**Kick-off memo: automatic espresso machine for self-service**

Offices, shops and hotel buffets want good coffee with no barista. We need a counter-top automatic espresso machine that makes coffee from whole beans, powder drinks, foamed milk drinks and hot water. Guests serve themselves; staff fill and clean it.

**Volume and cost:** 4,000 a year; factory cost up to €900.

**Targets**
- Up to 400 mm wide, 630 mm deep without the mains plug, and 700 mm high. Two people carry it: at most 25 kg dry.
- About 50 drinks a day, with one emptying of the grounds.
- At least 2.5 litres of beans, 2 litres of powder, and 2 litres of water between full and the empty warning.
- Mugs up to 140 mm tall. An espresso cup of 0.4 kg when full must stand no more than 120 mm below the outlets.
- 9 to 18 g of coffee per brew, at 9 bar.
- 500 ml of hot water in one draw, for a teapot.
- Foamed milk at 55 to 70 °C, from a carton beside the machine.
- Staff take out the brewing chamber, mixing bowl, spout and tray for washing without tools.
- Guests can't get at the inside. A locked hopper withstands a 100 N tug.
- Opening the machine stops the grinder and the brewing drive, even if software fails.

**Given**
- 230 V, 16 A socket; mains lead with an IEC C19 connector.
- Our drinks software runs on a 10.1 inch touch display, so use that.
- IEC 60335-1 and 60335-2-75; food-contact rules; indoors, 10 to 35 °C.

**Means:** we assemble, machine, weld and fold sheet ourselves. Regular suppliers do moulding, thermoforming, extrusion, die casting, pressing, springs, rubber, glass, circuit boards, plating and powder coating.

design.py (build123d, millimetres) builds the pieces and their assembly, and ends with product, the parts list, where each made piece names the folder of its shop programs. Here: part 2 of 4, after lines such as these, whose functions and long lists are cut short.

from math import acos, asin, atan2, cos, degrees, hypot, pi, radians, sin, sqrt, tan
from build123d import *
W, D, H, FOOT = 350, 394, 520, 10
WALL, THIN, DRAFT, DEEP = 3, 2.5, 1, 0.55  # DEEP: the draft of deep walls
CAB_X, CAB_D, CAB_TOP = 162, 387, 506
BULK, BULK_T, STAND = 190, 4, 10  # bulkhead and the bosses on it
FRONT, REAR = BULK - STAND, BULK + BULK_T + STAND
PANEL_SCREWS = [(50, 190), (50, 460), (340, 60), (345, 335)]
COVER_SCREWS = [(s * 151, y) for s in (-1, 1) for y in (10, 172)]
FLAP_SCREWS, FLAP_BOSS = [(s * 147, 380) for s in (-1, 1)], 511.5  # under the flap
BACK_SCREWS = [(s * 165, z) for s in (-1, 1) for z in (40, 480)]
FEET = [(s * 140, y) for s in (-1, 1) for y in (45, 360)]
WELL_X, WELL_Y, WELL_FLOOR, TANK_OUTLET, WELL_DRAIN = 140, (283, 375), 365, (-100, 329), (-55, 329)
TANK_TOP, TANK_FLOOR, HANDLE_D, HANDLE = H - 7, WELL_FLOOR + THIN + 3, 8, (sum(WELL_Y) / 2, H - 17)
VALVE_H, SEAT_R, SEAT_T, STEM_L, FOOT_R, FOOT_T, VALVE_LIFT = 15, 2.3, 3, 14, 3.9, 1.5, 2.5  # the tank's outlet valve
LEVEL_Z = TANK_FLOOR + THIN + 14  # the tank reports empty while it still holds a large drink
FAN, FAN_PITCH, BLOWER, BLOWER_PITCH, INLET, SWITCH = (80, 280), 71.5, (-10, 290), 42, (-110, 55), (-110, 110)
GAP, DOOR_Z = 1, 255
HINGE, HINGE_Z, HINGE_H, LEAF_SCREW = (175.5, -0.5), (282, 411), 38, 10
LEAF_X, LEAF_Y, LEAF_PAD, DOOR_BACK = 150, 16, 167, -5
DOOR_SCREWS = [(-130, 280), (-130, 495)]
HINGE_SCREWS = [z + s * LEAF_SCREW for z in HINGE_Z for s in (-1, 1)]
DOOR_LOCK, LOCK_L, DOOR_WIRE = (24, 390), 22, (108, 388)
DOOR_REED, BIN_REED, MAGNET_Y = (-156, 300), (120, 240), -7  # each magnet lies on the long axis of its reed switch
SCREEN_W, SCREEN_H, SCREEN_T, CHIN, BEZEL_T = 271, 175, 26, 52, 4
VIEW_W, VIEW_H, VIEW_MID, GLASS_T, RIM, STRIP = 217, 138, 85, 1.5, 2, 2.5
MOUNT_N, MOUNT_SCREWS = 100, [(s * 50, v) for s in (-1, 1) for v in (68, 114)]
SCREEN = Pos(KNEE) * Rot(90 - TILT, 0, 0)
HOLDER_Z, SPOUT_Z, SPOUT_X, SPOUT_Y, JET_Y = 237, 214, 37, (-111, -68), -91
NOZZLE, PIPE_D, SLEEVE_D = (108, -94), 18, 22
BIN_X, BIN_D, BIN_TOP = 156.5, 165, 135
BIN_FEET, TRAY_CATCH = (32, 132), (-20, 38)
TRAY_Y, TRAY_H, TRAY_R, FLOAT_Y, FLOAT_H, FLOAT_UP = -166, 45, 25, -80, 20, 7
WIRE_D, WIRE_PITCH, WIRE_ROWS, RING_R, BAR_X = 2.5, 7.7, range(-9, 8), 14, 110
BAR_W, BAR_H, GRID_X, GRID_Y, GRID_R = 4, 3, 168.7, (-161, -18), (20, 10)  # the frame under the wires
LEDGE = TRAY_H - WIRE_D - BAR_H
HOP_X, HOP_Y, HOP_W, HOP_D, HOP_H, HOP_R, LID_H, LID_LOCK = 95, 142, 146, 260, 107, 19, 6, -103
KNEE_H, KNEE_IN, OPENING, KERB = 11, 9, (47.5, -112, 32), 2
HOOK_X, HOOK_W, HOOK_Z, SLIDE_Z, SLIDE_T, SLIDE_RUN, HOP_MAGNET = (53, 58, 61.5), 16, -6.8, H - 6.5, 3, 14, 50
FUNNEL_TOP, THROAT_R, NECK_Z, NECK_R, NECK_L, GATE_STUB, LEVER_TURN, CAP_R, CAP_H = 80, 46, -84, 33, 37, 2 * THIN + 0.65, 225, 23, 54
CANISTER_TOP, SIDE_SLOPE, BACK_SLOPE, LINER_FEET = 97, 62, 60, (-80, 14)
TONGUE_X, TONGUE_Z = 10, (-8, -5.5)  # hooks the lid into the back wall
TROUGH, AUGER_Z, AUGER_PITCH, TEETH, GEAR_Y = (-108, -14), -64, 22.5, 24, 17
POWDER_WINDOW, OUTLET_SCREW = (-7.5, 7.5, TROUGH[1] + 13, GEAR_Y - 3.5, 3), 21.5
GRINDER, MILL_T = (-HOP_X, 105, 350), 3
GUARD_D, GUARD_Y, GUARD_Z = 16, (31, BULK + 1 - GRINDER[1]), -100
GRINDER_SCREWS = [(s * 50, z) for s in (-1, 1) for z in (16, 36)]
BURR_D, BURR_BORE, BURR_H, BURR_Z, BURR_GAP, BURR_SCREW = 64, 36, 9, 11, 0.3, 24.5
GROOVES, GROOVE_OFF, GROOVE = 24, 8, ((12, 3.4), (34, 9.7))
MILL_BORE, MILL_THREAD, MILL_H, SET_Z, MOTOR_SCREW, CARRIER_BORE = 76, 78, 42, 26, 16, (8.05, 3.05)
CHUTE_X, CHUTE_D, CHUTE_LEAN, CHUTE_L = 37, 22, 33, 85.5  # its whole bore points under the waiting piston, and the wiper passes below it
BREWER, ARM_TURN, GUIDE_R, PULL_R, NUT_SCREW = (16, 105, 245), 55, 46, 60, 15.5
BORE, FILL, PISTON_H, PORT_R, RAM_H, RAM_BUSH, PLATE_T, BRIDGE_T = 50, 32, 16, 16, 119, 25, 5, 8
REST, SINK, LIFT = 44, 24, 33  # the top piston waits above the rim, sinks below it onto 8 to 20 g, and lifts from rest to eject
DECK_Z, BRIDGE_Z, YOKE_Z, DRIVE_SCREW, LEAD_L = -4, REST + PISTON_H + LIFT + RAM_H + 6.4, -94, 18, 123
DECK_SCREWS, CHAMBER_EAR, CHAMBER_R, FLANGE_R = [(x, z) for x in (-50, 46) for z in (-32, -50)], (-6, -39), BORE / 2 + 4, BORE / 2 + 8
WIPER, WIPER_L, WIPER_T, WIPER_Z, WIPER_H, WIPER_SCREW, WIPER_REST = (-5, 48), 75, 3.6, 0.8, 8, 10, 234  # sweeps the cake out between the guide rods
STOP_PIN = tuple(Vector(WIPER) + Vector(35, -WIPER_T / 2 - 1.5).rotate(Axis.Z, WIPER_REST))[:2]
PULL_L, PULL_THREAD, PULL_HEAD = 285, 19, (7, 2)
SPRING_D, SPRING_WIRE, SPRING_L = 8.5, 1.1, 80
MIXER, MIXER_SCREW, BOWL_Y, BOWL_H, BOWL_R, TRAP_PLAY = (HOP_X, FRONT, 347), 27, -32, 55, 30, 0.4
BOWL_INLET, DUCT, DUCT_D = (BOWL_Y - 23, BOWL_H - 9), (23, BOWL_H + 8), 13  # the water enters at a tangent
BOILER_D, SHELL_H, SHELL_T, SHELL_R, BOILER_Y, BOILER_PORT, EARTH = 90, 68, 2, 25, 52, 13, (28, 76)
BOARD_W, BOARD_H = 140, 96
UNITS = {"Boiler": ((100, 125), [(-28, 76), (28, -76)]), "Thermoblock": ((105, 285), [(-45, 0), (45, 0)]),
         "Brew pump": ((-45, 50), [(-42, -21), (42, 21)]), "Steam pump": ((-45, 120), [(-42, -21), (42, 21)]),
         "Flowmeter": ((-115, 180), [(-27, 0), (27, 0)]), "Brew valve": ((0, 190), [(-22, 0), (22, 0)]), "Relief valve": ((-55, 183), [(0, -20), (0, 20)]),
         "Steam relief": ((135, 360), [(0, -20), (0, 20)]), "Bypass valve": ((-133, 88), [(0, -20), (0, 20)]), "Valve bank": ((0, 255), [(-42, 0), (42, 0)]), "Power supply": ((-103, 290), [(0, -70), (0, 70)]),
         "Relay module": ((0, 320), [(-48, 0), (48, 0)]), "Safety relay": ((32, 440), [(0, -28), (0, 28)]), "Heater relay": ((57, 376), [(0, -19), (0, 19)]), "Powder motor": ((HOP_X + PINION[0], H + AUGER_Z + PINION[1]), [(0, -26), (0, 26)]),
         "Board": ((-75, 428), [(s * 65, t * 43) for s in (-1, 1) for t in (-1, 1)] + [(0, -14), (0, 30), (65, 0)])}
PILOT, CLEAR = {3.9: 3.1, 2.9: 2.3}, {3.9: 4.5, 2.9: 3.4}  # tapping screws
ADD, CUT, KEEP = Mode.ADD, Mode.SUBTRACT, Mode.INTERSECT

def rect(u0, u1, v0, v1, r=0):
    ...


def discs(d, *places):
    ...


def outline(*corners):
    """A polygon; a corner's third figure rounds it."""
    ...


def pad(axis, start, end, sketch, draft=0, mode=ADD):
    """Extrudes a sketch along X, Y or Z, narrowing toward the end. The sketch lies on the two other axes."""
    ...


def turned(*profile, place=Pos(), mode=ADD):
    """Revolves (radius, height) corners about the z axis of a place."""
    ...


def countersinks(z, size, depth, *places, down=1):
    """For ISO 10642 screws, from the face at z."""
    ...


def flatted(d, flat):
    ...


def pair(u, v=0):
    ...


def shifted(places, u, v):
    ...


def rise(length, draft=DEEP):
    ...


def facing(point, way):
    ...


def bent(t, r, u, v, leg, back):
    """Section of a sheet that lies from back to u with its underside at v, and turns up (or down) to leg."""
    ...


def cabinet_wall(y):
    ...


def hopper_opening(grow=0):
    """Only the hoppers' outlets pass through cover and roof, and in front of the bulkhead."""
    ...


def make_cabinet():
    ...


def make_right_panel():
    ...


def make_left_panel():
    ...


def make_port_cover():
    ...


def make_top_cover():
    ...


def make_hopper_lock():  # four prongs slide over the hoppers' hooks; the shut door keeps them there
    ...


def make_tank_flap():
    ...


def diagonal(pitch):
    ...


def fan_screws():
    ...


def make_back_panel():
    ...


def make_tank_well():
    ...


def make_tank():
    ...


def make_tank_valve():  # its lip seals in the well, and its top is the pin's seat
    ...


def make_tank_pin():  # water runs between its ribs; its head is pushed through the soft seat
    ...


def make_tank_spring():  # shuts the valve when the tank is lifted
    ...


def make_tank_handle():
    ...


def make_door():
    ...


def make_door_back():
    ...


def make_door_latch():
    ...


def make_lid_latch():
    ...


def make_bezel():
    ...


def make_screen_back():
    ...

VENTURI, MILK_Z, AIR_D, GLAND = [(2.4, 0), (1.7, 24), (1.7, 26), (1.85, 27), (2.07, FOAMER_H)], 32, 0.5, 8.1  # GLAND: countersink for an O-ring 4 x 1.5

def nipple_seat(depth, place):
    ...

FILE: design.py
def tray_body(inset=0):
    def plan(step, rear):
        x, y, r = W / 2 - step, TRAY_Y + step, TRAY_R - step
        return outline((-x, y, r), (x, y, r), (x, rear), (-x, rear))

    with BuildPart() as basin:
        pad("Z", TRAY_H, inset, plan(5.7 + inset, -4 - inset), DRAFT)
        pad("X", -W, W, outline((-36 - inset, inset), (0, 15 + inset), (0, -1), (-36 - inset, -1)), mode=CUT)
    with BuildPart() as p:
        pad("Z", TRAY_H, LEDGE - THIN + inset, plan(inset, -GAP - inset), DRAFT)
        add(basin.part)
        pad("Z", TRAY_H, FOOT + cabinet_wall(BULK - 8) + inset, rect(inset - BIN_X, BIN_X - inset, -30, BULK - 3 - inset, 8 - inset), DRAFT)  # runs under the bin
    return p.part


def make_drip_tray():
    with BuildPart() as p:
        add(tray_body())
        add(tray_body(THIN), mode=CUT)
        for s in (-1, 1):
            with BuildPart(mode=Mode.PRIVATE) as skirt:
                pad("Z", LEDGE - THIN, FOOT, rect(s * (W / 2 - 0.14), s * (W / 2 - 2.6), -120, -GAP - 0.14), DEEP)
                pad("X", -W, W, outline((0, LEDGE), (0, FOOT), (-85, FOOT, 6), (-103, LEDGE)), mode=KEEP)
            add(skirt.part)
        turned((17.4, 1), (19.6, 1), (19.2, 30), (17.7, 30), place=Pos(0, FLOAT_Y))  # guides the float
        for s in (-1, 1):  # carry the bin and take it along
            pad("Z", FOOT + 6, TRAY_H, rect(s * 119, s * 121, 10, BULK - 4.5), DEEP)
            for y in BIN_FEET:
                pad("Z", TRAY_H, TRAY_H - 4.5, rect(s * 118, s * 122, y - 1.4, y + 1.4), DRAFT, CUT)
        pad("Z", 31, THIN, rect(-25, 25, FLOAT_Y - 3, FLOAT_Y + 3), DRAFT, CUT)
    return p.part


def make_float():
    with BuildPart() as p:
        turned((15.5, 0), (17.1, 0), (16.9, FLOAT_H, 1), (2.7, FLOAT_H), (2.4, 42, 2), (0, 42), (0, 38), (0.9, 38), (1.2, FLOAT_H - 1.6), (15.3, FLOAT_H - 1.6))
    return p.part


def wire(length):
    with BuildPart() as p:
        Cylinder(WIRE_D / 2, length, rotation=(0, 90, 0))
    return p.part


WIRE_L = {"wire": 340, "front": 326, "half": 158, "bar": GRID_Y[1] - GRID_Y[0] - BAR_W}


def make_grid_wire():
    return wire(WIRE_L["wire"])


def make_grid_front_wire():
    return wire(WIRE_L["front"])


def make_grid_half_wire():
    return wire(WIRE_L["half"])


def make_grid_bar():
    with BuildPart() as p:
        Box(WIRE_L["bar"], BAR_W, BAR_H)
    return p.part


def make_grid_frame():
    with BuildPart() as p:
        for k, mode in ((BAR_W / 2, ADD), (-BAR_W / 2, CUT)):
            x, front, back = GRID_X + k, (GRID_Y[0] - k, GRID_R[0] + k), (GRID_Y[1] + k, GRID_R[1] + k)
            pad("Z", -BAR_H / 2, BAR_H / 2, outline((-x, *front), (x, *front), (x, *back), (-x, *back)), mode=mode)
    return p.part


def make_grid_ring():
    with BuildPart() as p:
        pad("Z", -BAR_H / 2, BAR_H / 2, discs(2 * RING_R + BAR_W) - discs(2 * RING_R - BAR_W))
    return p.part


# Hoppers: from the middle of the seat in the top cover
def hopper_plan(inset, z):
    k = inset + rise(HOP_H - z, DRAFT)
    return Pos(0, 0, z) * rect(k - HOP_W / 2, HOP_W / 2 - k, k - HOP_D / 2, HOP_D / 2 - k, HOP_R - k)


def hook_windows():
    with BuildPart() as p:
        for s in (-1, 1):
            pad("Z", THIN, HOOK_Z, rect(s * OPENING[0], s * (HOOK_X[1] + 0.2), -HOOK_W / 2 - 2, HOOK_W / 2 + 2), 3)
    return p.part


def tongue_slot():
    with BuildPart() as p:
        pad("Y", HOP_D / 2 - 4, HOP_D, rect(-TONGUE_X - 1, TONGUE_X + 1, HOP_H + TONGUE_Z[0] - 1, HOP_H + TONGUE_Z[1] + 1, 1))
    return p.part


def make_hopper_shell():
    with BuildPart() as p:
        for inset, mode in ((0, ADD), (THIN, CUT)):
            k = KNEE_IN + inset / 2
            foot = Pos(0, 0, inset) * rect(k - HOP_W / 2, HOP_W / 2 - k, k - HOP_D / 2, HOP_D / 2 - k, 14 - inset / 2)
            loft([hopper_plan(inset, HOP_H), hopper_plan(inset, KNEE_H + inset / 3), foot], ruled=True, mode=mode)
        pad("Z", 0, THIN, hopper_opening(KERB + 0.3), mode=CUT)
        for s in (-1, 1):  # hooks for the hopper lock
            pad("Z", 0, HOOK_Z - 3, rect(s * HOOK_X[0], s * HOOK_X[2], -HOOK_W / 2, HOOK_W / 2), DRAFT)
        add([tongue_slot(), hook_windows()], mode=CUT)
    return p.part


NECK = Pos(0, GRINDER[1] - HOP_Y)


def liner_feet():
    """Funnel and canister stand on the shell's floor, which sets their height over grinder and pinion."""
    for s in (-1, 1):
        for y in LINER_FEET:
            pad("Z", 60, THIN, rect(s * (OPENING[0] + KERB + 0.5), s * 59, y - THIN / 2, y + THIN / 2), DEEP)


def bean_funnel(inset=0):
    def throat(r, z):
        return NECK * Pos(0, 0, z) * rect(inset - r, r - inset, inset - r, r - inset, r - inset - 1)

    wall, up = THIN + 0.12 + inset, 0.55 * inset
    with BuildPart() as p:
        loft([hopper_plan(wall, FUNNEL_TOP), hopper_plan(wall, FUNNEL_TOP - 9 + up), throat(THROAT_R, 3 + up), throat(NECK_R, NECK_Z + inset)], ruled=True)
    return p.part


def make_bean_hopper():  # the funnel in the left shell
    with BuildPart() as p:
        add(bean_funnel())
        liner_feet()
        for s, turn in ((-1, LEVER_TURN), (1, LEVER_TURN + 90)):  # stop the gate's lever at open and at shut
            pad("Z", NECK_Z + 48, NECK_Z, NECK * rect(NECK_R - 2, NECK_R + 7, s * 0.85, s * 3.4).rotate(Axis.Z, turn), DEEP)
        add(bean_funnel(THIN), mode=CUT)
        pad("Z", NECK_Z, NECK_Z + THIN, NECK * (gate_ports() + discs(6.3)), mode=CUT)
    return p.part


def gate_ports():
    with BuildSketch() as s:
        add([rect(1, NECK_R, 1, NECK_R), rect(-1, -NECK_R, -1, -NECK_R)])
        Circle(NECK_R - 5, mode=KEEP)
        Circle(6.5, mode=CUT)
    return s.sketch


def make_bean_gate():  # turns under the funnel by a lever behind the door, and leads into the grinder
    with BuildPart() as p:
        pad("Z", 0, -NECK_L, discs(2 * NECK_R - 0.4), DEEP)
        for near, z in ((NECK_R - 2, -12), (NECK_R + 3, 7)):
            pad("Z", 0, z, rect(near, 58, -1.25, 1.25).rotate(Axis.Z, LEVER_TURN), DEEP)
        pad("Z", -NECK_L, -THIN, discs(2 * NECK_R - 5.4), DEEP, CUT)
        pad("Z", 0, -THIN, gate_ports() + discs(6.3), mode=CUT)
    return p.part


def make_safety_cap():  # keeps fingers from the ports; its stub is the gate's pivot
    with BuildPart() as p:
        turned((0, -GATE_STUB), (2.95, -GATE_STUB), (3, 0), (5.4, 0), (6, CAP_H + 9.5), (CAP_R - 1.5, CAP_H), (CAP_R, CAP_H), (CAP_R - 0.05, CAP_H + 2), (5.5, CAP_H + 12.5),
               (3.9, CAP_H + 12.5), (3.3, 14), (0, 14))
        wall = NECK_R - THIN + (THROAT_R - NECK_R) * CAP_H / (2 - NECK_Z)
        for turn in range(0, 360, 90):  # arms steady it in the funnel
            pad("Z", CAP_H, CAP_H + 2, rect(CAP_R - 1, wall - 0.2, -1.5, 1.5).rotate(Axis.Z, turn))
        pad("Z", -GATE_STUB, 11.5, discs(PILOT[2.9]), DEEP, CUT)
    return p.part


def canister(inset=0):
    """All its walls are steep enough for the powder to slide to the trough."""
    (front, back), r, top = TROUGH, 16 - inset, CANISTER_TOP
    side, rear, up = 1 / tan(radians(SIDE_SLOPE)), 1 / tan(radians(BACK_SLOPE)), inset / 4
    half = [(r, AUGER_Z), (r + 0.3, AUGER_Z + 12 + up), (r + 0.3 + 160 * side, AUGER_Z + 172 + up)]
    lip = top + 1 if inset else top - THIN
    with BuildPart() as p:
        loft([hopper_plan(THIN + 0.12 + inset, z) for z in (top, -90)])
        pad("Y", -W, W, outline(*half, *[(-x, z) for x, z in half[::-1]]) + discs(2 * r, (0, AUGER_Z)), mode=KEEP)
        pad("X", -W, W, outline((front + inset + 0.8, -90), (back - inset - 0.8, -90), (back - inset, -44 + up), (back - inset + (lip + 44 - up) * rear, lip), (W, lip), (W, top + 5),
                                (front + inset - 0.9 - 100 * side, top + 9 + up), (front + inset - 0.9, 6 + up)), mode=KEEP)
    return p.part


def keeper_notch():
    with BuildPart() as p:
        pad("Z", HOP_H, HOP_H - 27, rect(-17, 17, -HOP_D, 7 - HOP_D / 2), 3)
    return p.part


def make_powder_hopper():  # the canister in the right shell
    with BuildPart() as p:
        add(canister())
        liner_feet()
        pad("Z", -30, AUGER_Z - 4, rect(14.5, OUTLET_SCREW + 4.5, TROUGH[1] - 5.2, TROUGH[1] + 1.3), DEEP)  # takes the outlet's screw
        pad("Y", TROUGH[1] + 2, TROUGH[1] - 6, discs(PILOT[2.9], (OUTLET_SCREW, AUGER_Z)), DEEP, CUT)
        pad("Y", TROUGH[1] - THIN, TROUGH[1] + 12, discs(30.4, (0, AUGER_Z)), DEEP)
        add([canister(THIN), keeper_notch()], mode=CUT)
        pad("Y", TROUGH[1] + 12, TROUGH[1] - 4, discs(26, (0, AUGER_Z)), DEEP, CUT)
        pad("Y", TROUGH[0] - 1, TROUGH[0] + 4, discs(6.3, (0, AUGER_Z)), mode=CUT)
    return p.part


def make_powder_outlet():
    with BuildPart() as p:
        pad("Y", TROUGH[1] + 1, GEAR_Y - 0.6, discs(35), DEEP)
        pad("Y", TROUGH[1] + 1, TROUGH[1] + 4, rect(14, OUTLET_SCREW + 4, -4, 4, 3) - discs(CLEAR[2.9], (OUTLET_SCREW, 0)))
        pad("Y", TROUGH[1] + 1, GEAR_Y - 3, discs(30.5), DEEP, CUT)
        pad("Y", GEAR_Y - 4, GEAR_Y, discs(6.3), mode=CUT)
        pad("Z", -18, -8, rect(*POWDER_WINDOW), mode=CUT)
    return p.part


def make_auger():  # slanted half discs in place of a helix, so that it leaves a plain mould
    with BuildPart() as p:
        for side in (1, -1):
            with BuildSketch(mode=Mode.PRIVATE) as blades:
                with Locations(*[(0, TROUGH[0] + 11 + AUGER_PITCH * (k + (side < 0) / 2)) for k in range(5)]):
                    Rectangle(30, 2.4, rotation=side * degrees(atan2(AUGER_PITCH / 2, 25)))
            pad("Z", 0, side * 13, blades.sketch, DRAFT)
        pad("Y", -W, W, discs(25), mode=KEEP)
        pad("Y", TROUGH[0] - 1, GEAR_Y, discs(6))
        pad("Y", GEAR_Y - 4.5, GEAR_Y - 3.3, discs(11))
        pad("Y", GEAR_Y, GEAR_Y + 10.5, flatted(6, 2.3).rotate(Axis.Z, 90))
        pad("Y", GEAR_Y + 8, GEAR_Y + 8.75, discs(7) - discs(4), mode=CUT)  # groove for the clip
    return p.part


def make_gear():  # module 1
    base, thick = TEETH / 2 * cos(radians(20)), (pi / 2 - 0.12) / TEETH + tan(radians(20)) - radians(20)
    radii = (base, TEETH / 2, TEETH / 2 + 0.5, TEETH / 2 + 1)
    flank = [(r * cos(a), r * sin(a)) for r in radii for a in [thick - tan(acos(base / r)) + acos(base / r)]]
    with BuildSketch() as tooth:
        with BuildLine():
            for s in (1, -1):
                Spline([(x, s * y) for x, y in flank])
            Line(flank[-1], (flank[-1][0], -flank[-1][1]))
            Polyline(flank[0], (9, flank[0][1]), (9, -flank[0][1]), (flank[0][0], -flank[0][1]))
        make_face()
    with BuildPart() as p:
        with BuildSketch():
            Circle(TEETH / 2 - 1.25)
            with PolarLocations(0, TEETH):
                add(tooth.sketch)
            add(flatted(6.15, 2.37), mode=CUT)
        extrude(amount=8)
        turned((5, 8), (8.8, 8), (8.6, 2.5), (5.2, 2.5), mode=CUT)
    return p.part


def make_hopper_lid():
    with BuildPart() as p:
        def plan(inset):
            return rect(inset - HOP_W / 2, HOP_W / 2 - inset, inset - HOP_D / 2, HOP_D / 2 - inset, HOP_R - inset)

        pad("Z", 0, LID_H, plan(0), DRAFT)
        fillet(p.edges().group_by(Axis.Z)[-1], 1.5)
        pad("Z", 0, -5, plan(THIN + 0.3), 2)
        pad("Z", -5, LID_H - THIN, plan(THIN + 1.8), DRAFT, CUT)
        for top, end in ((-5, 3), (TONGUE_Z[1], 0.5)):
            pad("Z", TONGUE_Z[0], top, rect(-TONGUE_X, TONGUE_X, HOP_D / 2 - THIN - 1.8, HOP_D / 2 - end))
        for inset, mode in ((0, ADD), (THIN, CUT)):
            for s in (-1, 1):  # finger wells
                pad("Z", LID_H, inset - 11, rect(s * (inset - 0.5), s * (30.5 - inset), inset - 28.5, 28.5 - inset, 12.5 - inset), 12, mode)
        pad("Z", LID_H - THIN, LID_H - 4, discs(29, (0, LID_LOCK)))
        pad("Z", LID_H, LID_H - 1.5, discs(23, (0, LID_LOCK)), mode=CUT)
        pad("Z", LID_H, 0, discs(16.3, (0, LID_LOCK)), mode=CUT)
    return p.part


def make_keeper():
    with BuildPart() as p:
        pad("Y", 0, THIN, rect(-15, 15, -8, 10, 2))
        pad("Y", THIN, 9.5, rect(-13, 13, 0, THIN), DRAFT)
    return p.part

# Grinder: from its axis on top of the bracket
def make_grinder_bracket():
    with BuildPart() as p:
        back = FRONT - GRINDER[1]
        pad("X", -58, 58, bent(MILL_T, MILL_T, back, -MILL_T, 44, -50))
        pad("Y", back, back - MILL_T, discs(CLEAR[3.9], *GRINDER_SCREWS), mode=CUT)
        for d, places in ((14, [(0, 0)]), (4.5, [(0, -MOTOR_SCREW), (0, MOTOR_SCREW)]), (CHUTE_D - 2, [(CHUTE_X - 1, 0)])):
            pad("Z", -MILL_T, 0, discs(d, *places), mode=CUT)
    return p.part


def make_chute():
    with BuildPart() as p:
        pad("Z", 10, -CHUTE_L - 25, discs(CHUTE_D))
        pad("Z", 10, -CHUTE_L - 25, discs(CHUTE_D - 2), mode=CUT)
        split(bisect_by=Plane.XY.rotated((0, CHUTE_LEAN, 0)), keep=Keep.BOTTOM)
        split(bisect_by=Plane((0, 0, -CHUTE_L), z_dir=Vector(0, 0, 1).rotate(Axis.Y, CHUTE_LEAN - 90)))
    return p.part


def make_cable_guard():  # the motor's mains leads run in it to the bulkhead
    with BuildPart() as p:
        pad("Y", *GUARD_Y, discs(GUARD_D) - discs(GUARD_D - 4))
    return p.part


MILL_INSIDE = [(MILL_THREAD / 2, MILL_H), (MILL_THREAD / 2, 33), (MILL_THREAD / 2 + 0.3, 33), (MILL_THREAD / 2 + 0.3, 30), (MILL_BORE / 2, 30), (MILL_BORE / 2, 20)]


def grinder_casting(inside, stock=0):
    with BuildPart() as p:
        turned((6, -stock), (47 + stock, -stock), (47 + stock * 0.9, 3), (43, 3, 1), (42.3, MILL_H), *inside, (MILL_BORE / 2 - 0.6, 20), (MILL_BORE / 2 - 1, 4, 1), (6.2, 4))
        pad("Z", 4, -stock, rect(25, 36, -9, 9, 4), 2, CUT)
    return p.part


def make_grinder_housing():
    with BuildPart() as p:
        add(grinder_casting(MILL_INSIDE))  # M78 x 1, run in food grease
        countersinks(4, 4, 4, (0, -MOTOR_SCREW), (0, MOTOR_SCREW))
        pad("Y", -50, -30, discs(4, (0, SET_Z)), mode=CUT)
    return p.part


def carrier_casting(stock=0):
    with BuildPart() as p:
        pad("Z", 7, BURR_Z + stock, discs(BURR_D), 2)
        pad("Z", BURR_Z, BURR_Z + 1, discs(BURR_BORE - 2), mode=CUT)
        turned((0, 5 - stock), (7, 5 - stock), (7.2, 7), (7.2, BURR_Z), (7, BURR_Z + 2), (0, BURR_Z + 2))
        turned((15, BURR_Z), (BURR_BORE / 2 - 0.05, BURR_Z), (BURR_BORE / 2 - 0.1, BURR_Z + 1.5), (15.2, BURR_Z + 1.5))  # centres the burr
        with BuildPart(mode=Mode.PRIVATE) as vane:
            pad("Z", 7, 4.6, rect(20, 36, -1.6, 1.6), 2)
            pad("Z", 7, BURR_Z, rect(30, 36, -1.6, 1.6), 2)
            pad("Z", 7, 19, rect(32.3, 36, -1.6, 1.6), 2)
        with PolarLocations(0, 4, 45):
            add(vane.part)
        pad("Z", 7, 5, discs(8, *pair(BURR_SCREW)), 2)
        pad("Z", BURR_Z + 2, 5 - stock, flatted(CARRIER_BORE[0] - stock, CARRIER_BORE[1] - stock / 2), DRAFT * (stock > 0), CUT)
        split(bisect_by=Plane.XZ.offset(0.5 - BURR_D / 2))  # flat for the gate
    return p.part


def make_burr_carrier():
    with BuildPart() as p:
        add(carrier_casting())
        pad("Z", 5, BURR_Z, discs(3, *pair(BURR_SCREW)), mode=CUT)
    return p.part


BURR_FACE = [(BURR_D / 2, BURR_H), (28, BURR_H), (BURR_BORE / 2, BURR_H - 2.5)]


def flat_burr():
    (x0, z0), (x1, z1) = GROOVE
    spread = 4 / sqrt(1 - ((z1 - z0) / (x1 - x0)) ** 2)
    with BuildPart() as groove:
        extrude(Plane.YZ.offset(x0) * outline((GROOVE_OFF, z0), (GROOVE_OFF + spread, z0 + 4), (GROOVE_OFF - spread, z0 + 4)), hypot(x1 - x0, z1 - z0), (x1 - x0, 0, z1 - z0))
    with BuildPart() as p:
        turned((BURR_BORE / 2, 0), (BURR_D / 2, 0), *BURR_FACE)
        with PolarLocations(0, GROOVES):
            add(groove.part, mode=CUT)
        pad("Z", 0, BURR_H, discs(3.4, *pair(BURR_SCREW)), mode=CUT)
        pad("Z", 2.5, BURR_H, discs(6, *pair(BURR_SCREW)), mode=CUT)
    return p.part


ADJUSTER_OUT = [(MILL_BORE / 2 - 0.55, -7), (MILL_BORE / 2 - 0.05, -6.5), (MILL_BORE / 2 - 0.05, 4), (MILL_THREAD / 2, 5), (MILL_THREAD / 2, 14), (MILL_THREAD / 2 - 1, 15), (37, 15), (37, 24), (36, 25)]
ADJUSTER_IN = [(NECK_R + 0.5, 25), (NECK_R + 0.5, 18.5), (17, 9), (17, 0), (BURR_D / 2 + 0.05, 0), (BURR_D / 2 + 0.05, -7)]


def make_adjuster():
    with BuildPart() as p:
        turned(*ADJUSTER_OUT, *ADJUSTER_IN)  # M78 x 1
        turned_holes = [(0, 0), (1.5, 0), (1.5, 7), (1.25, 7), (1.25, 9.5), (0, 10.25)]
        for x, y in pair(BURR_SCREW):
            turned(*turned_holes, place=Pos(x, y), mode=CUT)
    return p.part


# Brewer: from the chamber's axis at its rim
def on_arm(r):
    return [tuple(Vector(s * r, 0).rotate(Axis.Z, ARM_TURN))[:2] for s in (1, -1)]


def make_brewer_deck():  # the chamber slides out of its slot, and the cake falls through it
    with BuildPart() as p:
        back, under, r = FRONT - BREWER[1], DECK_Z - PLATE_T, CHAMBER_R + 0.2
        pad("X", -62, 55, bent(PLATE_T, 7, back, under, -59, 50))
        pad("Z", under, DECK_Z, outline((-62, 50), (-62, -60, 8), (-12, -60, 6), (8, -30), (20, 4), (55, 50)))
        pad("Z", under, DECK_Z, (discs(2 * r) + rect(-r, r, -80, 0)).rotate(Axis.Z, ARM_TURN), mode=CUT)
        for d, places in ((6.6, on_arm(GUIDE_R)), (5, on_arm(PULL_R)), (4, [CHAMBER_EAR]), (7, [WIPER]), (3, [STOP_PIN])):
            pad("Z", under, DECK_Z, discs(d, *places), mode=CUT)
        countersinks(DECK_Z, 3, PLATE_T, *shifted(pair(WIPER_SCREW), *WIPER))
        pad("Y", back, back - PLATE_T, discs(5, *DECK_SCREWS), mode=CUT)
    return p.part


def make_brewer_bridge():
    with BuildPart() as p:
        pad("Z", 0, BRIDGE_T, rect(-GUIDE_R - 12, GUIDE_R + 12, -28, 28, 12).rotate(Axis.Z, ARM_TURN))
        pad("Z", 0, BRIDGE_T, discs(6.6, *on_arm(GUIDE_R)) + discs(12), mode=CUT)
        countersinks(0, 4, BRIDGE_T, *pair(DRIVE_SCREW), down=-1)
    return p.part


GUIDE_L = BRIDGE_Z - DECK_Z


def make_guide_rod():
    with BuildPart() as p:
        end = [(0, 24.5), (2.5, 23), (2.5, 17), (3, 17), (3, 0), (4.5, 0), (5, 0.5)]  # M6
        turned(*end, *[(r, GUIDE_L - z) for r, z in end[::-1]])
    return p.part


COLLAR_Z = DECK_Z - PLATE_T - 0.3


def chamber_moulding(bore):
    with BuildPart() as p:
        floor, r = -FILL - PISTON_H, BORE / 2
        turned(*bore, (r - 1.5, floor), (r - 1.4, floor - 4), (r + 3.3, floor - 4), (CHAMBER_R, COLLAR_Z - 3), (FLANGE_R - 0.1, COLLAR_Z - 3), (FLANGE_R, COLLAR_Z), (CHAMBER_R, COLLAR_Z),
               (CHAMBER_R, DECK_Z), (FLANGE_R, DECK_Z), (FLANGE_R - 0.1, 0))  # flange and collar grip the deck
        pad("Z", DECK_Z, 0, Pos(CHAMBER_EAR) * rect(-6, 6, -6, 12, 3), DRAFT)
        pad("Z", 0, DECK_Z, discs(4.5, CHAMBER_EAR), DRAFT, CUT)
    return p.part


CHAMBER_BORE = [(BORE / 2 + 0.8, 0), (BORE / 2, -2), (BORE / 2, -FILL - PISTON_H)]


def make_brew_chamber():
    return chamber_moulding(CHAMBER_BORE)


PISTON_R, RING_GROOVE, FILTER_R = BORE / 2 - 0.15, (BORE / 2 - 2.1, 4.5, 7.9), BORE / 2 - 2
PISTON_FACE = [(FILTER_R, 0), (FILTER_R, 1.5), (FILTER_R - 1, 1.5), (FILTER_R - 1, 3), (GLAND / 2, 3), (2.25, 4.8)]


def make_piston():
    with BuildPart() as p:
        r, z0, z1 = RING_GROOVE  # O-ring 45 x 2.5
        turned(*PISTON_FACE, (2.25, PISTON_H), (PISTON_R, PISTON_H), (PISTON_R, z1), (r, z1), (r, z0), (PISTON_R, z0), (PISTON_R, 0))
        nipple_seat(PISTON_H, Pos(0, -PORT_R, PISTON_H))
    return p.part


BUSH_MID = (RAM_BUSH + RAM_H) / 2  # the bushes are cored from both ends


def ram_moulding():
    with BuildPart() as p:
        head = RAM_H - 4
        web = [(BORE / 2 - 1.2, 0), (BORE / 2 - 1, SINK - PISTON_H), (FLANGE_R, SINK - PISTON_H), (GUIDE_R - 6, RAM_BUSH), (GUIDE_R - 6, head)]  # its shoulder stops on the chamber's rim
        pad("Z", head, 0, rect(2 - GUIDE_R, GUIDE_R - 2, -2, 2), DEEP)
        pad("Y", -5, 5, outline(*web, *[(-x, z) for x, z in web[::-1]]), mode=KEEP)
        pad("Z", head, 0, discs(23.3), DEEP)
        pad("Z", head, RAM_H, rect(-PULL_R - 6, PULL_R + 6, -12, 12, 11), DRAFT)
        pad("Z", head, RAM_BUSH, discs(17, *pair(GUIDE_R)), DEEP)  # the bushes are as long as they lie apart
        pad("Z", head, head - 7, discs(7, *pair(NUT_SCREW)), DRAFT)
        turned((0, RAM_H), (8.35, RAM_H), (7.3, 4), (4.6, 4), (4.4, 9), (0, 9), mode=CUT)
        for d, places, z in ((10, pair(GUIDE_R), BUSH_MID), (4.7, pair(PULL_R), head), (PILOT[2.9], pair(NUT_SCREW), RAM_H - 9)):
            pad("Z", RAM_H, z, discs(d, *places), DEEP, CUT)
        pad("Z", RAM_BUSH, BUSH_MID, discs(10, *pair(GUIDE_R)), DEEP, CUT)
        pad("Z", 9, 0, discs(3.2), DEEP, CUT)
    return p.part


def make_ram():
    with BuildPart() as p:
        add(ram_moulding())
        pad("Z", 0, RAM_H, discs(10.2, *pair(GUIDE_R)), mode=CUT)
        pad("Z", 0, RAM_H, discs(4), mode=CUT)
    return p.part


def fork_notches():
    with BuildPart() as p:
        for x, _ in pair(PULL_R):
            pad("Z", -12, -4, rect(x - 5, x + 5, 0, 15), DRAFT)
    return p.part


def make_ejector():  # its forks slide off the pull rods, so that it comes out with the chamber
    with BuildPart() as p:
        top = -FILL - PISTON_H - YOKE_Z
        pad("Z", -12, 0, rect(-PULL_R - 12, PULL_R + 12, -12, 12, 6), DRAFT)
        pad("Z", 0, top, discs(22), DRAFT)
        pad("Z", -12, -4, rect(-PULL_R - 9, PULL_R + 9, -9, 9, 3), DRAFT, CUT)
        turned((0, -4), (8, -4), (7.3, top - 4), (4.6, top - 4), (4.4, top - 10), (0, top - 10), mode=CUT)
        add(fork_notches(), mode=CUT)
        for x, _ in pair(PULL_R):
            pad("Z", 0, -4, rect(x - 2.3, x + 2.3, -2.3, 18, 2.2), DRAFT, CUT)
            pad("X", x - 5, x + 5, outline((5, 0), (12, 0), (12, -2)), mode=CUT)  # the ramp lifts the sprung rod by its nut as the chamber goes in
        pad("Z", 0, top, discs(4), mode=CUT)
    return p.part


def make_pull_rod():
    with BuildPart() as p:
        pad("Z", 0, -PULL_L, discs(4))
        pad("Z", 0, PULL_HEAD[1], discs(PULL_HEAD[0]))
    return p.part


def make_ejector_spring():
    with BuildPart() as p:
        pad("Z", 0, SPRING_L, discs(SPRING_D))
        pad("Z", 0, SPRING_L, discs(SPRING_D - 2 * SPRING_WIRE), mode=CUT)
    return p.part


def make_wiper():
    with BuildPart() as p:
        pad("Z", WIPER_Z, 13, discs(12), DEEP)
        pad("Z", WIPER_Z, WIPER_Z + WIPER_H, rect(0, WIPER_L, -WIPER_T / 2, WIPER_T / 2), DEEP)
        pad("Z", WIPER_Z, 8.5, flatted(5.95, 2.27), mode=CUT)
        pad("Z", 8.5, 13, discs(5), mode=CUT)
    return p.part


# Mixer: from the whipper's axis at the bulkhead's bosses
ALONG_Y, FUNNEL = Rot(90, 0, 0), [(7, 0), (8, 23), (27, 42), (28, BOWL_H)]


def make_mixer_bowl():
    with BuildPart() as p:
        place = Pos(0, BOWL_Y)
        turned((0, 0), (9, 0), (10, 22), (29, 41), (BOWL_R - 0.05, BOWL_H - 4), (BOWL_R, BOWL_H), (0, BOWL_H), place=place)
        turned((0, 5), (21.4, 5), (21.3, 10), (22.8, 11.5), (22.8, 12.5), (21.3, 14), (21.2, 17), (17, 22), (16, 42), (0, 44), place=ALONG_Y)
        pad("Z", 0, -34, discs(10, (0, BOWL_Y)))
        pad("X", 5, 32, discs(7.5, BOWL_INLET), DRAFT)
        turned((0, 0), *FUNNEL, (0, BOWL_H), place=place, mode=CUT)
        add(whipper_room(), mode=CUT)
        pad("Z", -34, 0, discs(7.2, (0, BOWL_Y)), DEEP, CUT)
        pad("X", 32, 5, discs(4, BOWL_INLET), DEEP, CUT)
        pad("Y", -42.5, -32, discs(3), DRAFT)  # keeps the impeller on its shaft
    return p.part


def whipper_room():
    with BuildPart() as p:
        turned((0, 5), (19.1, 5), (18.96, 16), (17.1, 16), (15, 21), (14, 40), (0, 42), place=ALONG_Y)
        pad("Y", -5, -7.7, rect(-1.7, 1.7, -23, -17))  # for the seat's key
    return p.part


def make_mixer_seat():
    clip = [(-5, 23), (-5, 24.5), (-16.5, 24.3), (-16.5, 23.4), (-13.8, 22.2), (-13.15, 22.2), (-12.4, 22.95)]  # snaps over the bowl's bead, and lets go at a pull
    with BuildPart() as p:
        pad("Y", -2, -5, rect(-MIXER_SCREW - 6, MIXER_SCREW + 6, -26, 26, 12))
        for s in (-1, 1):
            pad("X", -3, 3, outline(*[(y, s * z) for y, z in clip]))
        pad("Y", -5, -7.5, rect(-1.5, 1.5, -21.5, -18))
        turned((0, 5), (18.9, 5), (18.8, 11.2), (16.85, 11.2), (16.85, 14.7), (17.6, 14.9), (17.6, 15.4), (17.1, 16), (0, 16), place=ALONG_Y)  # groove for an O-ring 33.5 x 2.65
        turned((0, 2), (16, 2), (15.8, 9.5), (14.2, 9.5), (14.1, 13), (7.6, 13), (7.5, 7), (5.47, 7), (5.4, 13), (2.4, 13), (2.4, 16), (0, 16), place=ALONG_Y, mode=CUT)  # for a shaft seal 4 x 11 x 6
        pad("Y", -2, -5, discs(CLEAR[3.9], *pair(MIXER_SCREW)), mode=CUT)
    return p.part


TRAP_TOP = DUCT[1] + DUCT_D / 2 + 0.5
TRAP_OUT = [(32.3, BOWL_H - 4), (31.9, TRAP_TOP)]


def make_steam_trap():  # room air is drawn in past the falling powder, and takes the vapour out by the duct
    with BuildPart() as p:
        pad("Y", BOWL_Y, BULK + 3 - FRONT, discs(DUCT_D + 0.5, DUCT), DEEP)
        turned((0, BOWL_H - 4), (29, BOWL_H - 4), (29, TRAP_TOP), (0, TRAP_TOP), place=Pos(0, BOWL_Y), mode=CUT)
        turned(*TRAP_OUT, (15, TRAP_TOP), (12, BOWL_H + 3), (13.8, BOWL_H + 3), (16.4, TRAP_TOP - 2), (28.6, TRAP_TOP - 2), (28.8, BOWL_H), (BOWL_R + TRAP_PLAY, BOWL_H), (BOWL_R + TRAP_PLAY + 0.1, BOWL_H - 4), place=Pos(0, BOWL_Y))
        pad("Y", BULK + 3 - FRONT, BOWL_Y, discs(DUCT_D - 3.5, DUCT), DEEP, CUT)
    return p.part


def make_impeller():
    with BuildPart() as p:
        pad("Z", 0, 2, discs(24))
        pad("Z", 2, 9, discs(8), DRAFT)
        for turn in (0, 60, 120):
            pad("Z", 2, 8, rect(-11.5, 11.5, -0.8, 0.8).rotate(Axis.Z, turn), DRAFT)
        pad("Z", 0, 7, flatted(3.97, 1.48), mode=CUT)
    return p.part


# Boiler and board
def shell_body(inset=0):
    with BuildPart() as p:
        turned((0, 0), (BOILER_D / 2 - inset, 0), (BOILER_D / 2 - inset, SHELL_H - inset, SHELL_R - inset), (0, SHELL_H - inset))
    return p.part


SHELL_HOLES = [(6.1, (0, 0)), (8.1, (-BOILER_PORT, 0)), (8.1, (BOILER_PORT, 0))]


def make_boiler_shell():
    with BuildPart() as p:
        add(shell_body())
        add(shell_body(SHELL_T), mode=CUT)
        for d, place in SHELL_HOLES:
            pad("Z", 0, SHELL_H, discs(d, place), mode=CUT)
    return p.part


def make_boiler_bracket():
    with BuildPart() as p:
        for s in (-1, 1):
            pad("Y", -20, 20, bent(1.5, 1.5, s * (BOILER_D / 2 + 1.48), 0, BOILER_Y + 6, 0))
        pad("Z", 0, 1.5, rect(-37, 37, -84, 84, 6))
        pad("Z", 0, 1.5, discs(CLEAR[3.9], *[(x, -z) for x, z in UNITS["Boiler"][1] + [EARTH]]), mode=CUT)
    return p.part


def make_board():
    with BuildPart() as p:
        pad("Z", 0, 1.6, rect(-BOARD_W / 2, BOARD_W / 2, -BOARD_H / 2, BOARD_H / 2))
        pad("Z", 0, 1.6, discs(3.2, *[(x, -z) for x, z in UNITS["Board"][1]]), mode=CUT)
    return p.part


# Bought parts
def shaped(*features):
    """A bought part, from pads."""
    with BuildPart() as p:
        for feature in features:
            pad(*feature)
    return p.part


def lathed(*profile):
    with BuildPart() as p:
        turned(*profile)
    return p.part


def tapping(d, length):
    return lathed((0, -length), (0.1 * d, -length), (d / 2, 0.8 * d - length), (d / 2, 0), (0.95 * d, 0), (0.95 * d, 0.48 * d), (0.63 * d, 0.83 * d), (0, 0.83 * d))


def countersunk(d, length):
    return lathed((0, -length), (d / 2, -length), (d / 2, -0.62 * d), (1.12 * d, 0), (0, 0))


def screw(d, length, head, height):
    return lathed((0, -length), (d / 2, -length), (d / 2, 0), (head / 2, 0), (head / 2, height), (0, height))


def nut(d, flats, height):
    return shaped(("Z", 0, height, RegularPolygon(flats / 2, 6, major_radius=False)), ("Z", 0, height, discs(d), 0, CUT))


def lock_nut(d, flats, height):
    return nut(d, flats, height - 1.8) + lathed((d / 2, height - 1.8), (0.47 * flats, height - 1.8), (0.4 * flats, height), (d / 2, height))


def ring(bore, outside, height):
    return lathed((bore / 2, 0), (outside / 2, 0), (outside / 2, height), (bore / 2, height))


def o_ring(bore, cord):
    return Torus((bore + cord) / 2, cord / 2)


def unit(name, w, h, *features):
    """A unit on its foot plate, standing out along y."""
    return shaped(("Y", 0, 2, rect(-w / 2, w / 2, -h / 2, h / 2, 3)), ("Y", 0, 2, discs(4.5, *UNITS[name][1]), 0, CUT), *features)


def tags(y, *places):
    """Blade terminals."""
    return [("Y", y, y + 8, rect(x - 3, x + 3, z - 0.4, z + 0.4)) for x, z in places]


def stubs(*places):
    """Hose stubs on elbows: they point into the free room behind."""
    xs, zs = zip(*places)
    return [("Y", 2, 16, rect(min(xs) - 5, max(xs) + 5, min(zs) - 5, max(zs) + 5, 4)), ("Y", 16, 40, discs(6, *places))]


def hinge_half(fixed):
    half, mid = HINGE_H / 2, 7.5
    if fixed:
        x = LEAF_PAD - HINGE[0]
        return shaped(("Z", -half, half, outline((0, 2), (0, 3.5), (x + 1.5, 3.5), (x + 1.5, 23), (x, 23), (x, 2))), ("Z", -half, half, discs(7)), ("Z", -mid, mid, rect(-4, 4, -4, 4), 0, CUT),
                      ("Z", -half, half, discs(3)), ("X", x, x + 1.5, discs(4.5, *[(LEAF_Y - HINGE[1], s * LEAF_SCREW) for s in (-1, 1)]), 0, CUT))
    x = LEAF_X - HINGE[0]
    return shaped(("Y", -3.5, -2, rect(x - 7, -4.5, -half, half)), ("Y", -3.5, -2, rect(-5, 0, 0.1 - mid, mid - 0.1)), ("Z", 0.1 - mid, mid - 0.1, discs(7)), ("Z", -mid, mid, discs(3.1), 0, CUT),
                  ("Y", -3.5, -2, discs(4.5, *[(x, s * LEAF_SCREW) for s in (-1, 1)]), 0, CUT))


if __name__ == "__main__":
    st39_short, st39, st39_long, st29, st29_long = [tapping(*size) for size in ((3.9, 9.5), (3.9, 13), (3.9, 25), (2.9, 9.5), (2.9, 13))]
    lock = lathed((6, -LOCK_L), (8, -LOCK_L), (8, 0), (11, 0), (11, 1.2), (10.4, 1.8), (8.6, 1.8), (8.6, 0.6), (6, 0.6))
    plug = shaped(("Z", 0.6, 1.8, discs(17)), ("Z", 0.6, -LOCK_L - 0.5, discs(11.9)), ("Z", -LOCK_L, -LOCK_L - 2.5, rect(-3, 3, -3, 3)), ("Z", 1.8, -6, rect(-5, 5, -0.8, 0.8), 0, CUT), ("Z", -LOCK_L - 2.5, 6 - LOCK_L, discs(4), 0, CUT))
    glass_x = SCREEN_W / 2 - RIM - 0.3
    glass = shaped(("Z", -GLASS_T, 0, outline((-glass_x, 3.9), (glass_x, 3.9), (glass_x, SCREEN_H - RIM - 0.3, 13), (-glass_x, SCREEN_H - RIM - 0.3, 13))))
    display = shaped(("Z", -BEZEL_T, -9, rect(-114, 114, VIEW_MID - 73, VIEW_MID + 75)), ("Z", -9, -18, rect(-50, 50, 60, 120)), ("Z", -BEZEL_T, -GLASS_T - 0.2, rect(0.3 - VIEW_W / 2, VIEW_W / 2 - 0.3, VIEW_MID - VIEW_H / 2 + 0.3, VIEW_MID + VIEW_H / 2 - 0.3)))

    led_strip = shaped(("Z", -BEZEL_T, -BEZEL_T - 2, rect(-105, 105, 2.2, 9)))
    filter_disc = lathed((2.2, 3), (2.2, 2.32), (4.52, 0), (FILTER_R - 0.1, 0), (FILTER_R - 0.1, 1.5), (5.5, 1.5), (5.5, 3))
    grinder_motor = shaped(("Z", -MILL_T, -16, discs(44)), ("Z", -16, -112, discs(62)), ("Z", 0, -12, discs(10.1), 0, CUT), ("Z", 0, -12, discs(4, (0, -MOTOR_SCREW), (0, MOTOR_SCREW)), 0, CUT),
                           ("Y", 24, 39, rect(-13, 13, GUARD_Z - 12, GUARD_Z + 12, 2)), ("Y", GUARD_Y[0], 39, discs(GUARD_D + 0.2, (0, GUARD_Z)), 0, CUT))  # closed terminal box
    grinder_shaft = shaped(("Z", -12, 5, discs(10)), ("Z", 5, BURR_Z + 1.8, flatted(8, 3)), ("Z", BURR_Z + 1.8, 21.5, discs(6)))
    brewer_motor = shaped(("Z", 0, 28, rect(-23, 23, -23, 23, 6)), ("Y", 23, 72, discs(27, (-8, 14))), ("Z", 0, 12, discs(10.1), 0, CUT), ("Z", 0, 10, discs(4, *pair(DRIVE_SCREW)), 0, CUT), *tags(72, (-3, 14), (-13, 14)))
    lead_screw = shaped(("Z", 12, -LEAD_L, discs(10)))
    lead_nut = shaped(("Z", 0, 4, rect(-20, 20, -9, 9, 8)), ("Z", 0, -15, discs(15.8)), ("Z", -15, 4, discs(10), 0, CUT), ("Z", 0, 4, discs(3.4, *pair(NUT_SCREW)), 0, CUT))
    wiper_motor = shaped(("Z", 0, -50, discs(28)), ("Z", 0, -8, discs(6.1), 0, CUT), ("Z", 0, -6, discs(3, (0, -WIPER_SCREW), (0, WIPER_SCREW)), 0, CUT), *tags(13, (-4, -45), (4, -45)))
    wiper_shaft = shaped(("Z", -17, WIPER_Z, discs(6)), ("Z", WIPER_Z, 8.4, flatted(6, 2.3)))
    mixer_motor = shaped(("Y", 0, -2, rect(-MIXER_SCREW - 6, MIXER_SCREW + 6, -18, 18, 10)), ("Y", 0, 58, discs(36)), ("Y", -2, 8, discs(4.1), 0, CUT), ("Y", 0, -2, discs(4.5, *pair(MIXER_SCREW)), 0, CUT), *tags(58, *pair(10)))
    mixer_shaft = shaped(("Z", -8, 22, discs(4)), ("Z", 22, 28.8, flatted(4, 1.5)))
    powder_motor = unit("Powder motor", 37, 62, ("Y", -9, 64, discs(37)), ("Y", -9, 0, discs(6.1), 0, CUT), *tags(64, *pair(10)))
    reach = HOP_Y + GEAR_Y - REAR
    powder_shaft = shaped(("Z", reach + 8, 0, discs(6)), ("Z", reach - 2.5, reach + 8, flatted(6, 2.3)), ("Z", reach - 0.75, reach, discs(7) - discs(4), 0, CUT))
    clip, magnet, reed = shaped(("Z", 0, 0.7, discs(9) - discs(4) - rect(0, 5, -1.67, 1.67))), shaped(("Z", 0, 5, discs(12))), shaped(("Z", 0, 6, rect(-7, 7, -14, 14)))  # the reed lies along y
    pump = unit("Brew pump", 100, 56, ("Y", 2, 56, rect(-32, 32, -25, 25, 6)), ("X", -50, 50, discs(22, (30, 0))), ("X", -62, 62, discs(7, (30, 0))), *tags(56, *pair(8)))
    flowmeter = unit("Flowmeter", 64, 40, ("Y", 2, 28, discs(40)), *stubs((0, -26), (0, 26)), *tags(28, (-8, 0), (0, 0), (8, 0)))
    brew_valve = unit("Brew valve", 54, 26, ("Y", 2, 52, rect(-14, 14, -13, 13, 3)), *stubs((0, -22), (0, 22)), ("Y", 52, 64, discs(6)), *tags(52, *pair(9, 8)))
    relief_valve = unit("Relief valve", 24, 52, ("Y", 2, 24, discs(20)), *stubs(*pair(16)))
    valve_bank = unit("Valve bank", 94, 30, ("Y", 2, 20, rect(-36, 36, -13, 13, 3)), ("Y", 20, 50, discs(22, (-24, 0), (0, 0), (24, 0))), *stubs((-12, -22), (24, -22), (-24, 22), (0, 22), (24, 22)),
                      *tags(50, *[(x, z) for x in (-24, 0, 24) for z in (-5, 5)]))
    thermoblock = unit("Thermoblock", 100, 50, ("Y", 2, 22, rect(-12, 12, -20, 20)), ("Y", 22, 58, rect(-38, 38, -24, 24, 12)), ("Y", 58, 74, discs(6, *pair(28, -14))), *tags(58, (-20, 10), (20, 10), (-10, -10), (10, -10), (0, 0)))
    supply = unit("Power supply", 97, 150, ("Y", 2, 32, rect(-48, 48, -62, 62)), *tags(32, *[(x, 55) for x in (-36, -24, -12, 12, 24)]))
    relays = unit("Relay module", 106, 50, ("Y", 2, 34, rect(-43, 43, -24, 24)), *tags(34, *[(x, z) for x in range(-35, 36, 14) for z in (-18, 18)]))
    safety_relay = unit("Safety relay", 44, 66, ("Y", 2, 36, rect(-21, 21, -22, 22)), *tags(36, *[(x, z) for x in range(-16, 17, 8) for z in (-14, 14)]))
    heater_relay = unit("Heater relay", 32, 48, ("Y", 2, 32, rect(-15, 15, -13.5, 13.5)), *tags(32, (0, 0), *pair(8, -10), *pair(8, 10)))  # common, boiler and thermoblock, coil
    element = shaped(("Z", 22, 85, discs(60)), ("Z", 22, 85, discs(46), 0, CUT), *[("Z", z, z + 8, rect(-26, 26, -4, 4)) for z in (22, 77)], ("Z", -12, 22, discs(8, *pair(BOILER_PORT))))
    probe, long_probe = [lathed((0, -depth), (4, -depth), (4, 0), (5.5, 0), (5.5, 3), (3, 3), (3, 14), (0, 14)) for depth in (25, 2 * SHELL_H - 85)]  # the cut-out lies on the element's top turn
    fan = shaped(("Y", 0, -25, rect(-40, 40, -40, 40, 4)), ("Y", -3, -25, discs(76), 0, CUT), ("Y", 0, -3, discs(76) - rect(-40, 40, -3, 3), 0, CUT), ("Y", 0, -22, discs(34)), ("Y", 0, -25, discs(4.3, *diagonal(FAN_PITCH)), 0, CUT))
    blower = shaped(("Y", 0, -25, rect(-26, 26, -26, 26, 4)), ("Y", -25, -40, discs(17)), ("Y", 0, -40, discs(14), 0, CUT), ("Y", 0, -20, discs(36), 0, CUT), ("Y", 0, -25, discs(4.3, *diagonal(BLOWER_PITCH)), 0, CUT))
    inlet = shaped(("Y", 0, 3, rect(-18, 18, -14.5, 14.5, 2)), ("Y", 0, -45, rect(-16, 16, -12.2, 12.2, 1)), ("Y", 3, -14, rect(-14, 14, -10, 10, 3), 0, CUT),
                   ("X", -5, 5, outline((-WALL - 0.1, -12.9), (-WALL - 0.1, 12.9), (-9, 12), (-9, -12)) - rect(-20, 0, -11, 11)), *tags(-53, (-9, 4), (9, 4), (0, -6)))
    switch = shaped(("Z", 0, 2.5, rect(-16.5, 16.5, -12.5, 12.5)), ("Z", 2.5, 7, rect(-12, 12, -9, 9)), ("Z", 0, -22, rect(-15, 15, -11, 11)), *[("Z", -22, -31, rect(x - 0.4, x + 0.4, y - 3.15, y + 3.15)) for x in (-5, 5) for y in (-5.5, 5.5)],
                    ("Y", -4, 4, outline((-15.6, -WALL - 0.1), (15.6, -WALL - 0.1), (14.8, -12), (-14.8, -12))))
    thumb_screw = lathed((0, -10), (2, -10), (2, 0), (4, 0), (4, 6), (8, 6), (8, 9.5), (0, 9.5))

    X, Y, Z = Vector(1, 0, 0), Vector(0, 1, 0), Vector(0, 0, 1)
    hoppers = [Pos(s * HOP_X, HOP_Y, H) for s in (-1, 1)]
    locks = [h * Pos(0, LID_LOCK, HOP_H + LID_H - 1.5) for h in hoppers] + [Location(Plane((-W / 2, *DOOR_LOCK), x_dir=-Y, z_dir=-X))]
    rear = {name: Pos(x, REAR, z) for name, ((x, z), _) in UNITS.items()}
    grinder, brewer, mixer, nozzle, auger = Pos(GRINDER), Pos(BREWER), Pos(MIXER), Pos(NOZZLE), hoppers[1] * Pos(0, 0, AUGER_Z)
    arm, boiler = brewer * Rot(0, 0, ARM_TURN), rear["Boiler"] * Pos(0, BOILER_Y)
    pistons = [arm * Pos(0, 0, REST), arm * Pos(0, 0, -FILL) * Rot(180, 0, 0)]
    burrs = [grinder * Pos(0, 0, BURR_Z), grinder * Pos(0, 0, BURR_Z + 2 * BURR_H + BURR_GAP) * Rot(180, 0, 0)]
    ram, bridge = arm * Pos(0, 0, REST + PISTON_H), brewer * Pos(0, 0, BRIDGE_Z)
    guide = Vector(*on_arm(GUIDE_R)[0]) - Vector(WIPER)
    sweep = degrees(atan2(guide.Y, guide.X) - asin((5.02 + WIPER_T / 2) / guide.length)) % 360 - WIPER_REST  # from its stop pin to the rear guide rod
    wiper, wiper_drive = brewer * Pos(WIPER) * Rot(0, 0, WIPER_REST), brewer * Pos(*WIPER, DECK_Z - PLATE_T) * Rot(0, 0, 90)
    gate, level = hoppers[0] * NECK * Pos(0, 0, NECK_Z), Pos(0, WELL_Y[1] - rise(CAB_TOP - LEVEL_Z), LEVEL_Z) * Rot(-90 - DEEP, 0, 0)
    valve = Pos(*TANK_OUTLET, WELL_FLOOR + THIN)
    tank_pin = valve * Pos(0, 0, VALVE_LIFT - STEM_L)
    reeds = [Pos(cabinet_wall(16) - CAB_X, 16, DOOR_REED[1]) * Rot(0, 0, -DEEP) * Rot(0, 90, 0), Pos(BIN_REED[0], 16, HOLDER_Z),
             *[Pos(s * HOP_X, HOP_Y + HOP_MAGNET + 10, CAB_TOP) for s in (-1, 1)]]  # the hoppers' magnets stand over one end of theirs
    grid, wire_z, flip = Pos(0, 0, LEDGE + BAR_H / 2), TRAY_H - WIRE_D / 2 - 0.02, Rot(180, 0, 0)
    foamer, earth = Pos(0, JET_Y, HOLDER_Z), rear["Boiler"] * Pos(EARTH[0], 0, EARTH[1])

    assembly = Compound(children=[
        Pos() * make_cabinet(),  # Cabinet-1
        *[Pos(x, y, FOOT) * lathed((0, 0), (12.5, 0), (10.5, -FOOT), (0, -FOOT)) for x, y in FEET],  # Foot
        Pos() * make_right_panel(),  # Right panel-1
        Pos() * make_left_panel(),  # Left panel-1
        *[facing((s * (CAB_X - cabinet_wall(y) - 0.03), y, z), -s * X) * st39 for s in (1, -1) for y, z in PANEL_SCREWS],  # Panel screw
        Pos() * make_port_cover(),  # Port cover-1
        Pos() * make_hopper_lock(),  # Hopper lock-1
        Pos() * make_top_cover(),  # Top cover-1
        *[facing((x, y, CAB_TOP - cabinet_wall(y) - 0.03), -Z) * st39 for x, y in COVER_SCREWS],  # Cover screw
        *[Pos(x, y, FLAP_BOSS + THIN) * st39 for x, y in FLAP_SCREWS],  # Cover screw
        Pos() * make_tank_flap(),  # Tank flap-1
        Pos() * make_tank_well(),  # Tank well-1
        level * shaped(("Z", 0, 8, discs(28))),  # Level sensor-1
        Pos() * make_tank(),  # Tank-1
        Pos(0, *HANDLE) * make_tank_handle(),  # Tank handle-1
        valve * make_tank_valve(),  # Tank valve-1
        tank_pin * make_tank_pin(),  # Tank pin-1
        tank_pin * Pos(0, 0, FOOT_T) * make_tank_spring(),  # Tank spring-1
        Pos() * make_back_panel(),  # Back panel-1
        *[facing((x, CAB_D + WALL, z), Y) * st39 for x, z in BACK_SCREWS],  # Back screw
        *[facing((x, CAB_D + WALL, z), Y) * screw(4, 35, 8, 3.1) for x, z in fan_screws()],  # Fan screw
        *[facing((x, CAB_D - 25, z), -Y) * lock_nut(4, 7, 5) for x, z in fan_screws()],  # Fan nut
        Pos(FAN[0], CAB_D, FAN[1]) * fan,  # Fan-1

        Pos(BLOWER[0], CAB_D, BLOWER[1]) * blower,  # Blower-1
        Pos(INLET[0], CAB_D + WALL, INLET[1]) * inlet,  # Mains inlet-1
        Pos(SWITCH[0], CAB_D + WALL, SWITCH[1]) * Rot(-90, 0, 0) * switch,  # Mains switch-1
        Pos() * make_door(),  # Door-1
        Pos(0, DOOR_BACK + 1) * ALONG_Y * make_door_back(),  # Door back-1
        Pos(DOOR_WIRE[0], DOOR_BACK + 1, DOOR_WIRE[1]) * ALONG_Y * lathed((9, -1.5), (13, -1.5), (13, 0), (12, 0), (12, 1), (13, 1), (13, 2.5), (9, 2.5)),  # Grommet-1
        *[facing((x, DOOR_BACK + 1, z), Y) * st39_long for x, z in DOOR_SCREWS],  # Door screw
        *[facing((LEAF_X, DOOR_BACK + 2.5, z), Y) * st39_long for z in HINGE_SCREWS],  # Door screw
        *[Pos(*HINGE, z) * hinge_half(True) for z in HINGE_Z],  # Hinge
        *[Pos(*HINGE, z) * hinge_half(False) for z in HINGE_Z],  # Hinge leaf
        *[facing((LEAF_PAD + 1.5, LEAF_Y, z), X) * st39_short for z in HINGE_SCREWS],  # Hinge screw
        *[place * lock for place in locks],  # Lock
        *[place * plug for place in locks],  # Lock plug
        *[place * Pos(0, 0, -8 - t) * nut(16, 24, 8) for place, t in zip(locks, (THIN, THIN, WALL))],  # Lock nut
        *[place * Pos(0, 0, -LOCK_L - 2.5) * flip * screw(4, 6, 8, 3.1) for place in locks],  # Latch screw
        *[place * Pos(0, 0, -LOCK_L - 2.5) * Rot(0, 0, 90) * make_lid_latch() for place in locks[:2]],  # Lid latch
        locks[2] * Pos(0, 0, -LOCK_L - 0.5) * Rot(0, 180, 0) * make_door_latch(),  # Door latch-1
        SCREEN * make_screen_back(),  # Screen back-1
        *[SCREEN * Pos(*h, -MOUNT_N - WALL) * flip * st39 for h in MOUNT_SCREWS],  # Mount screw
        SCREEN * make_bezel(),  # Bezel-1
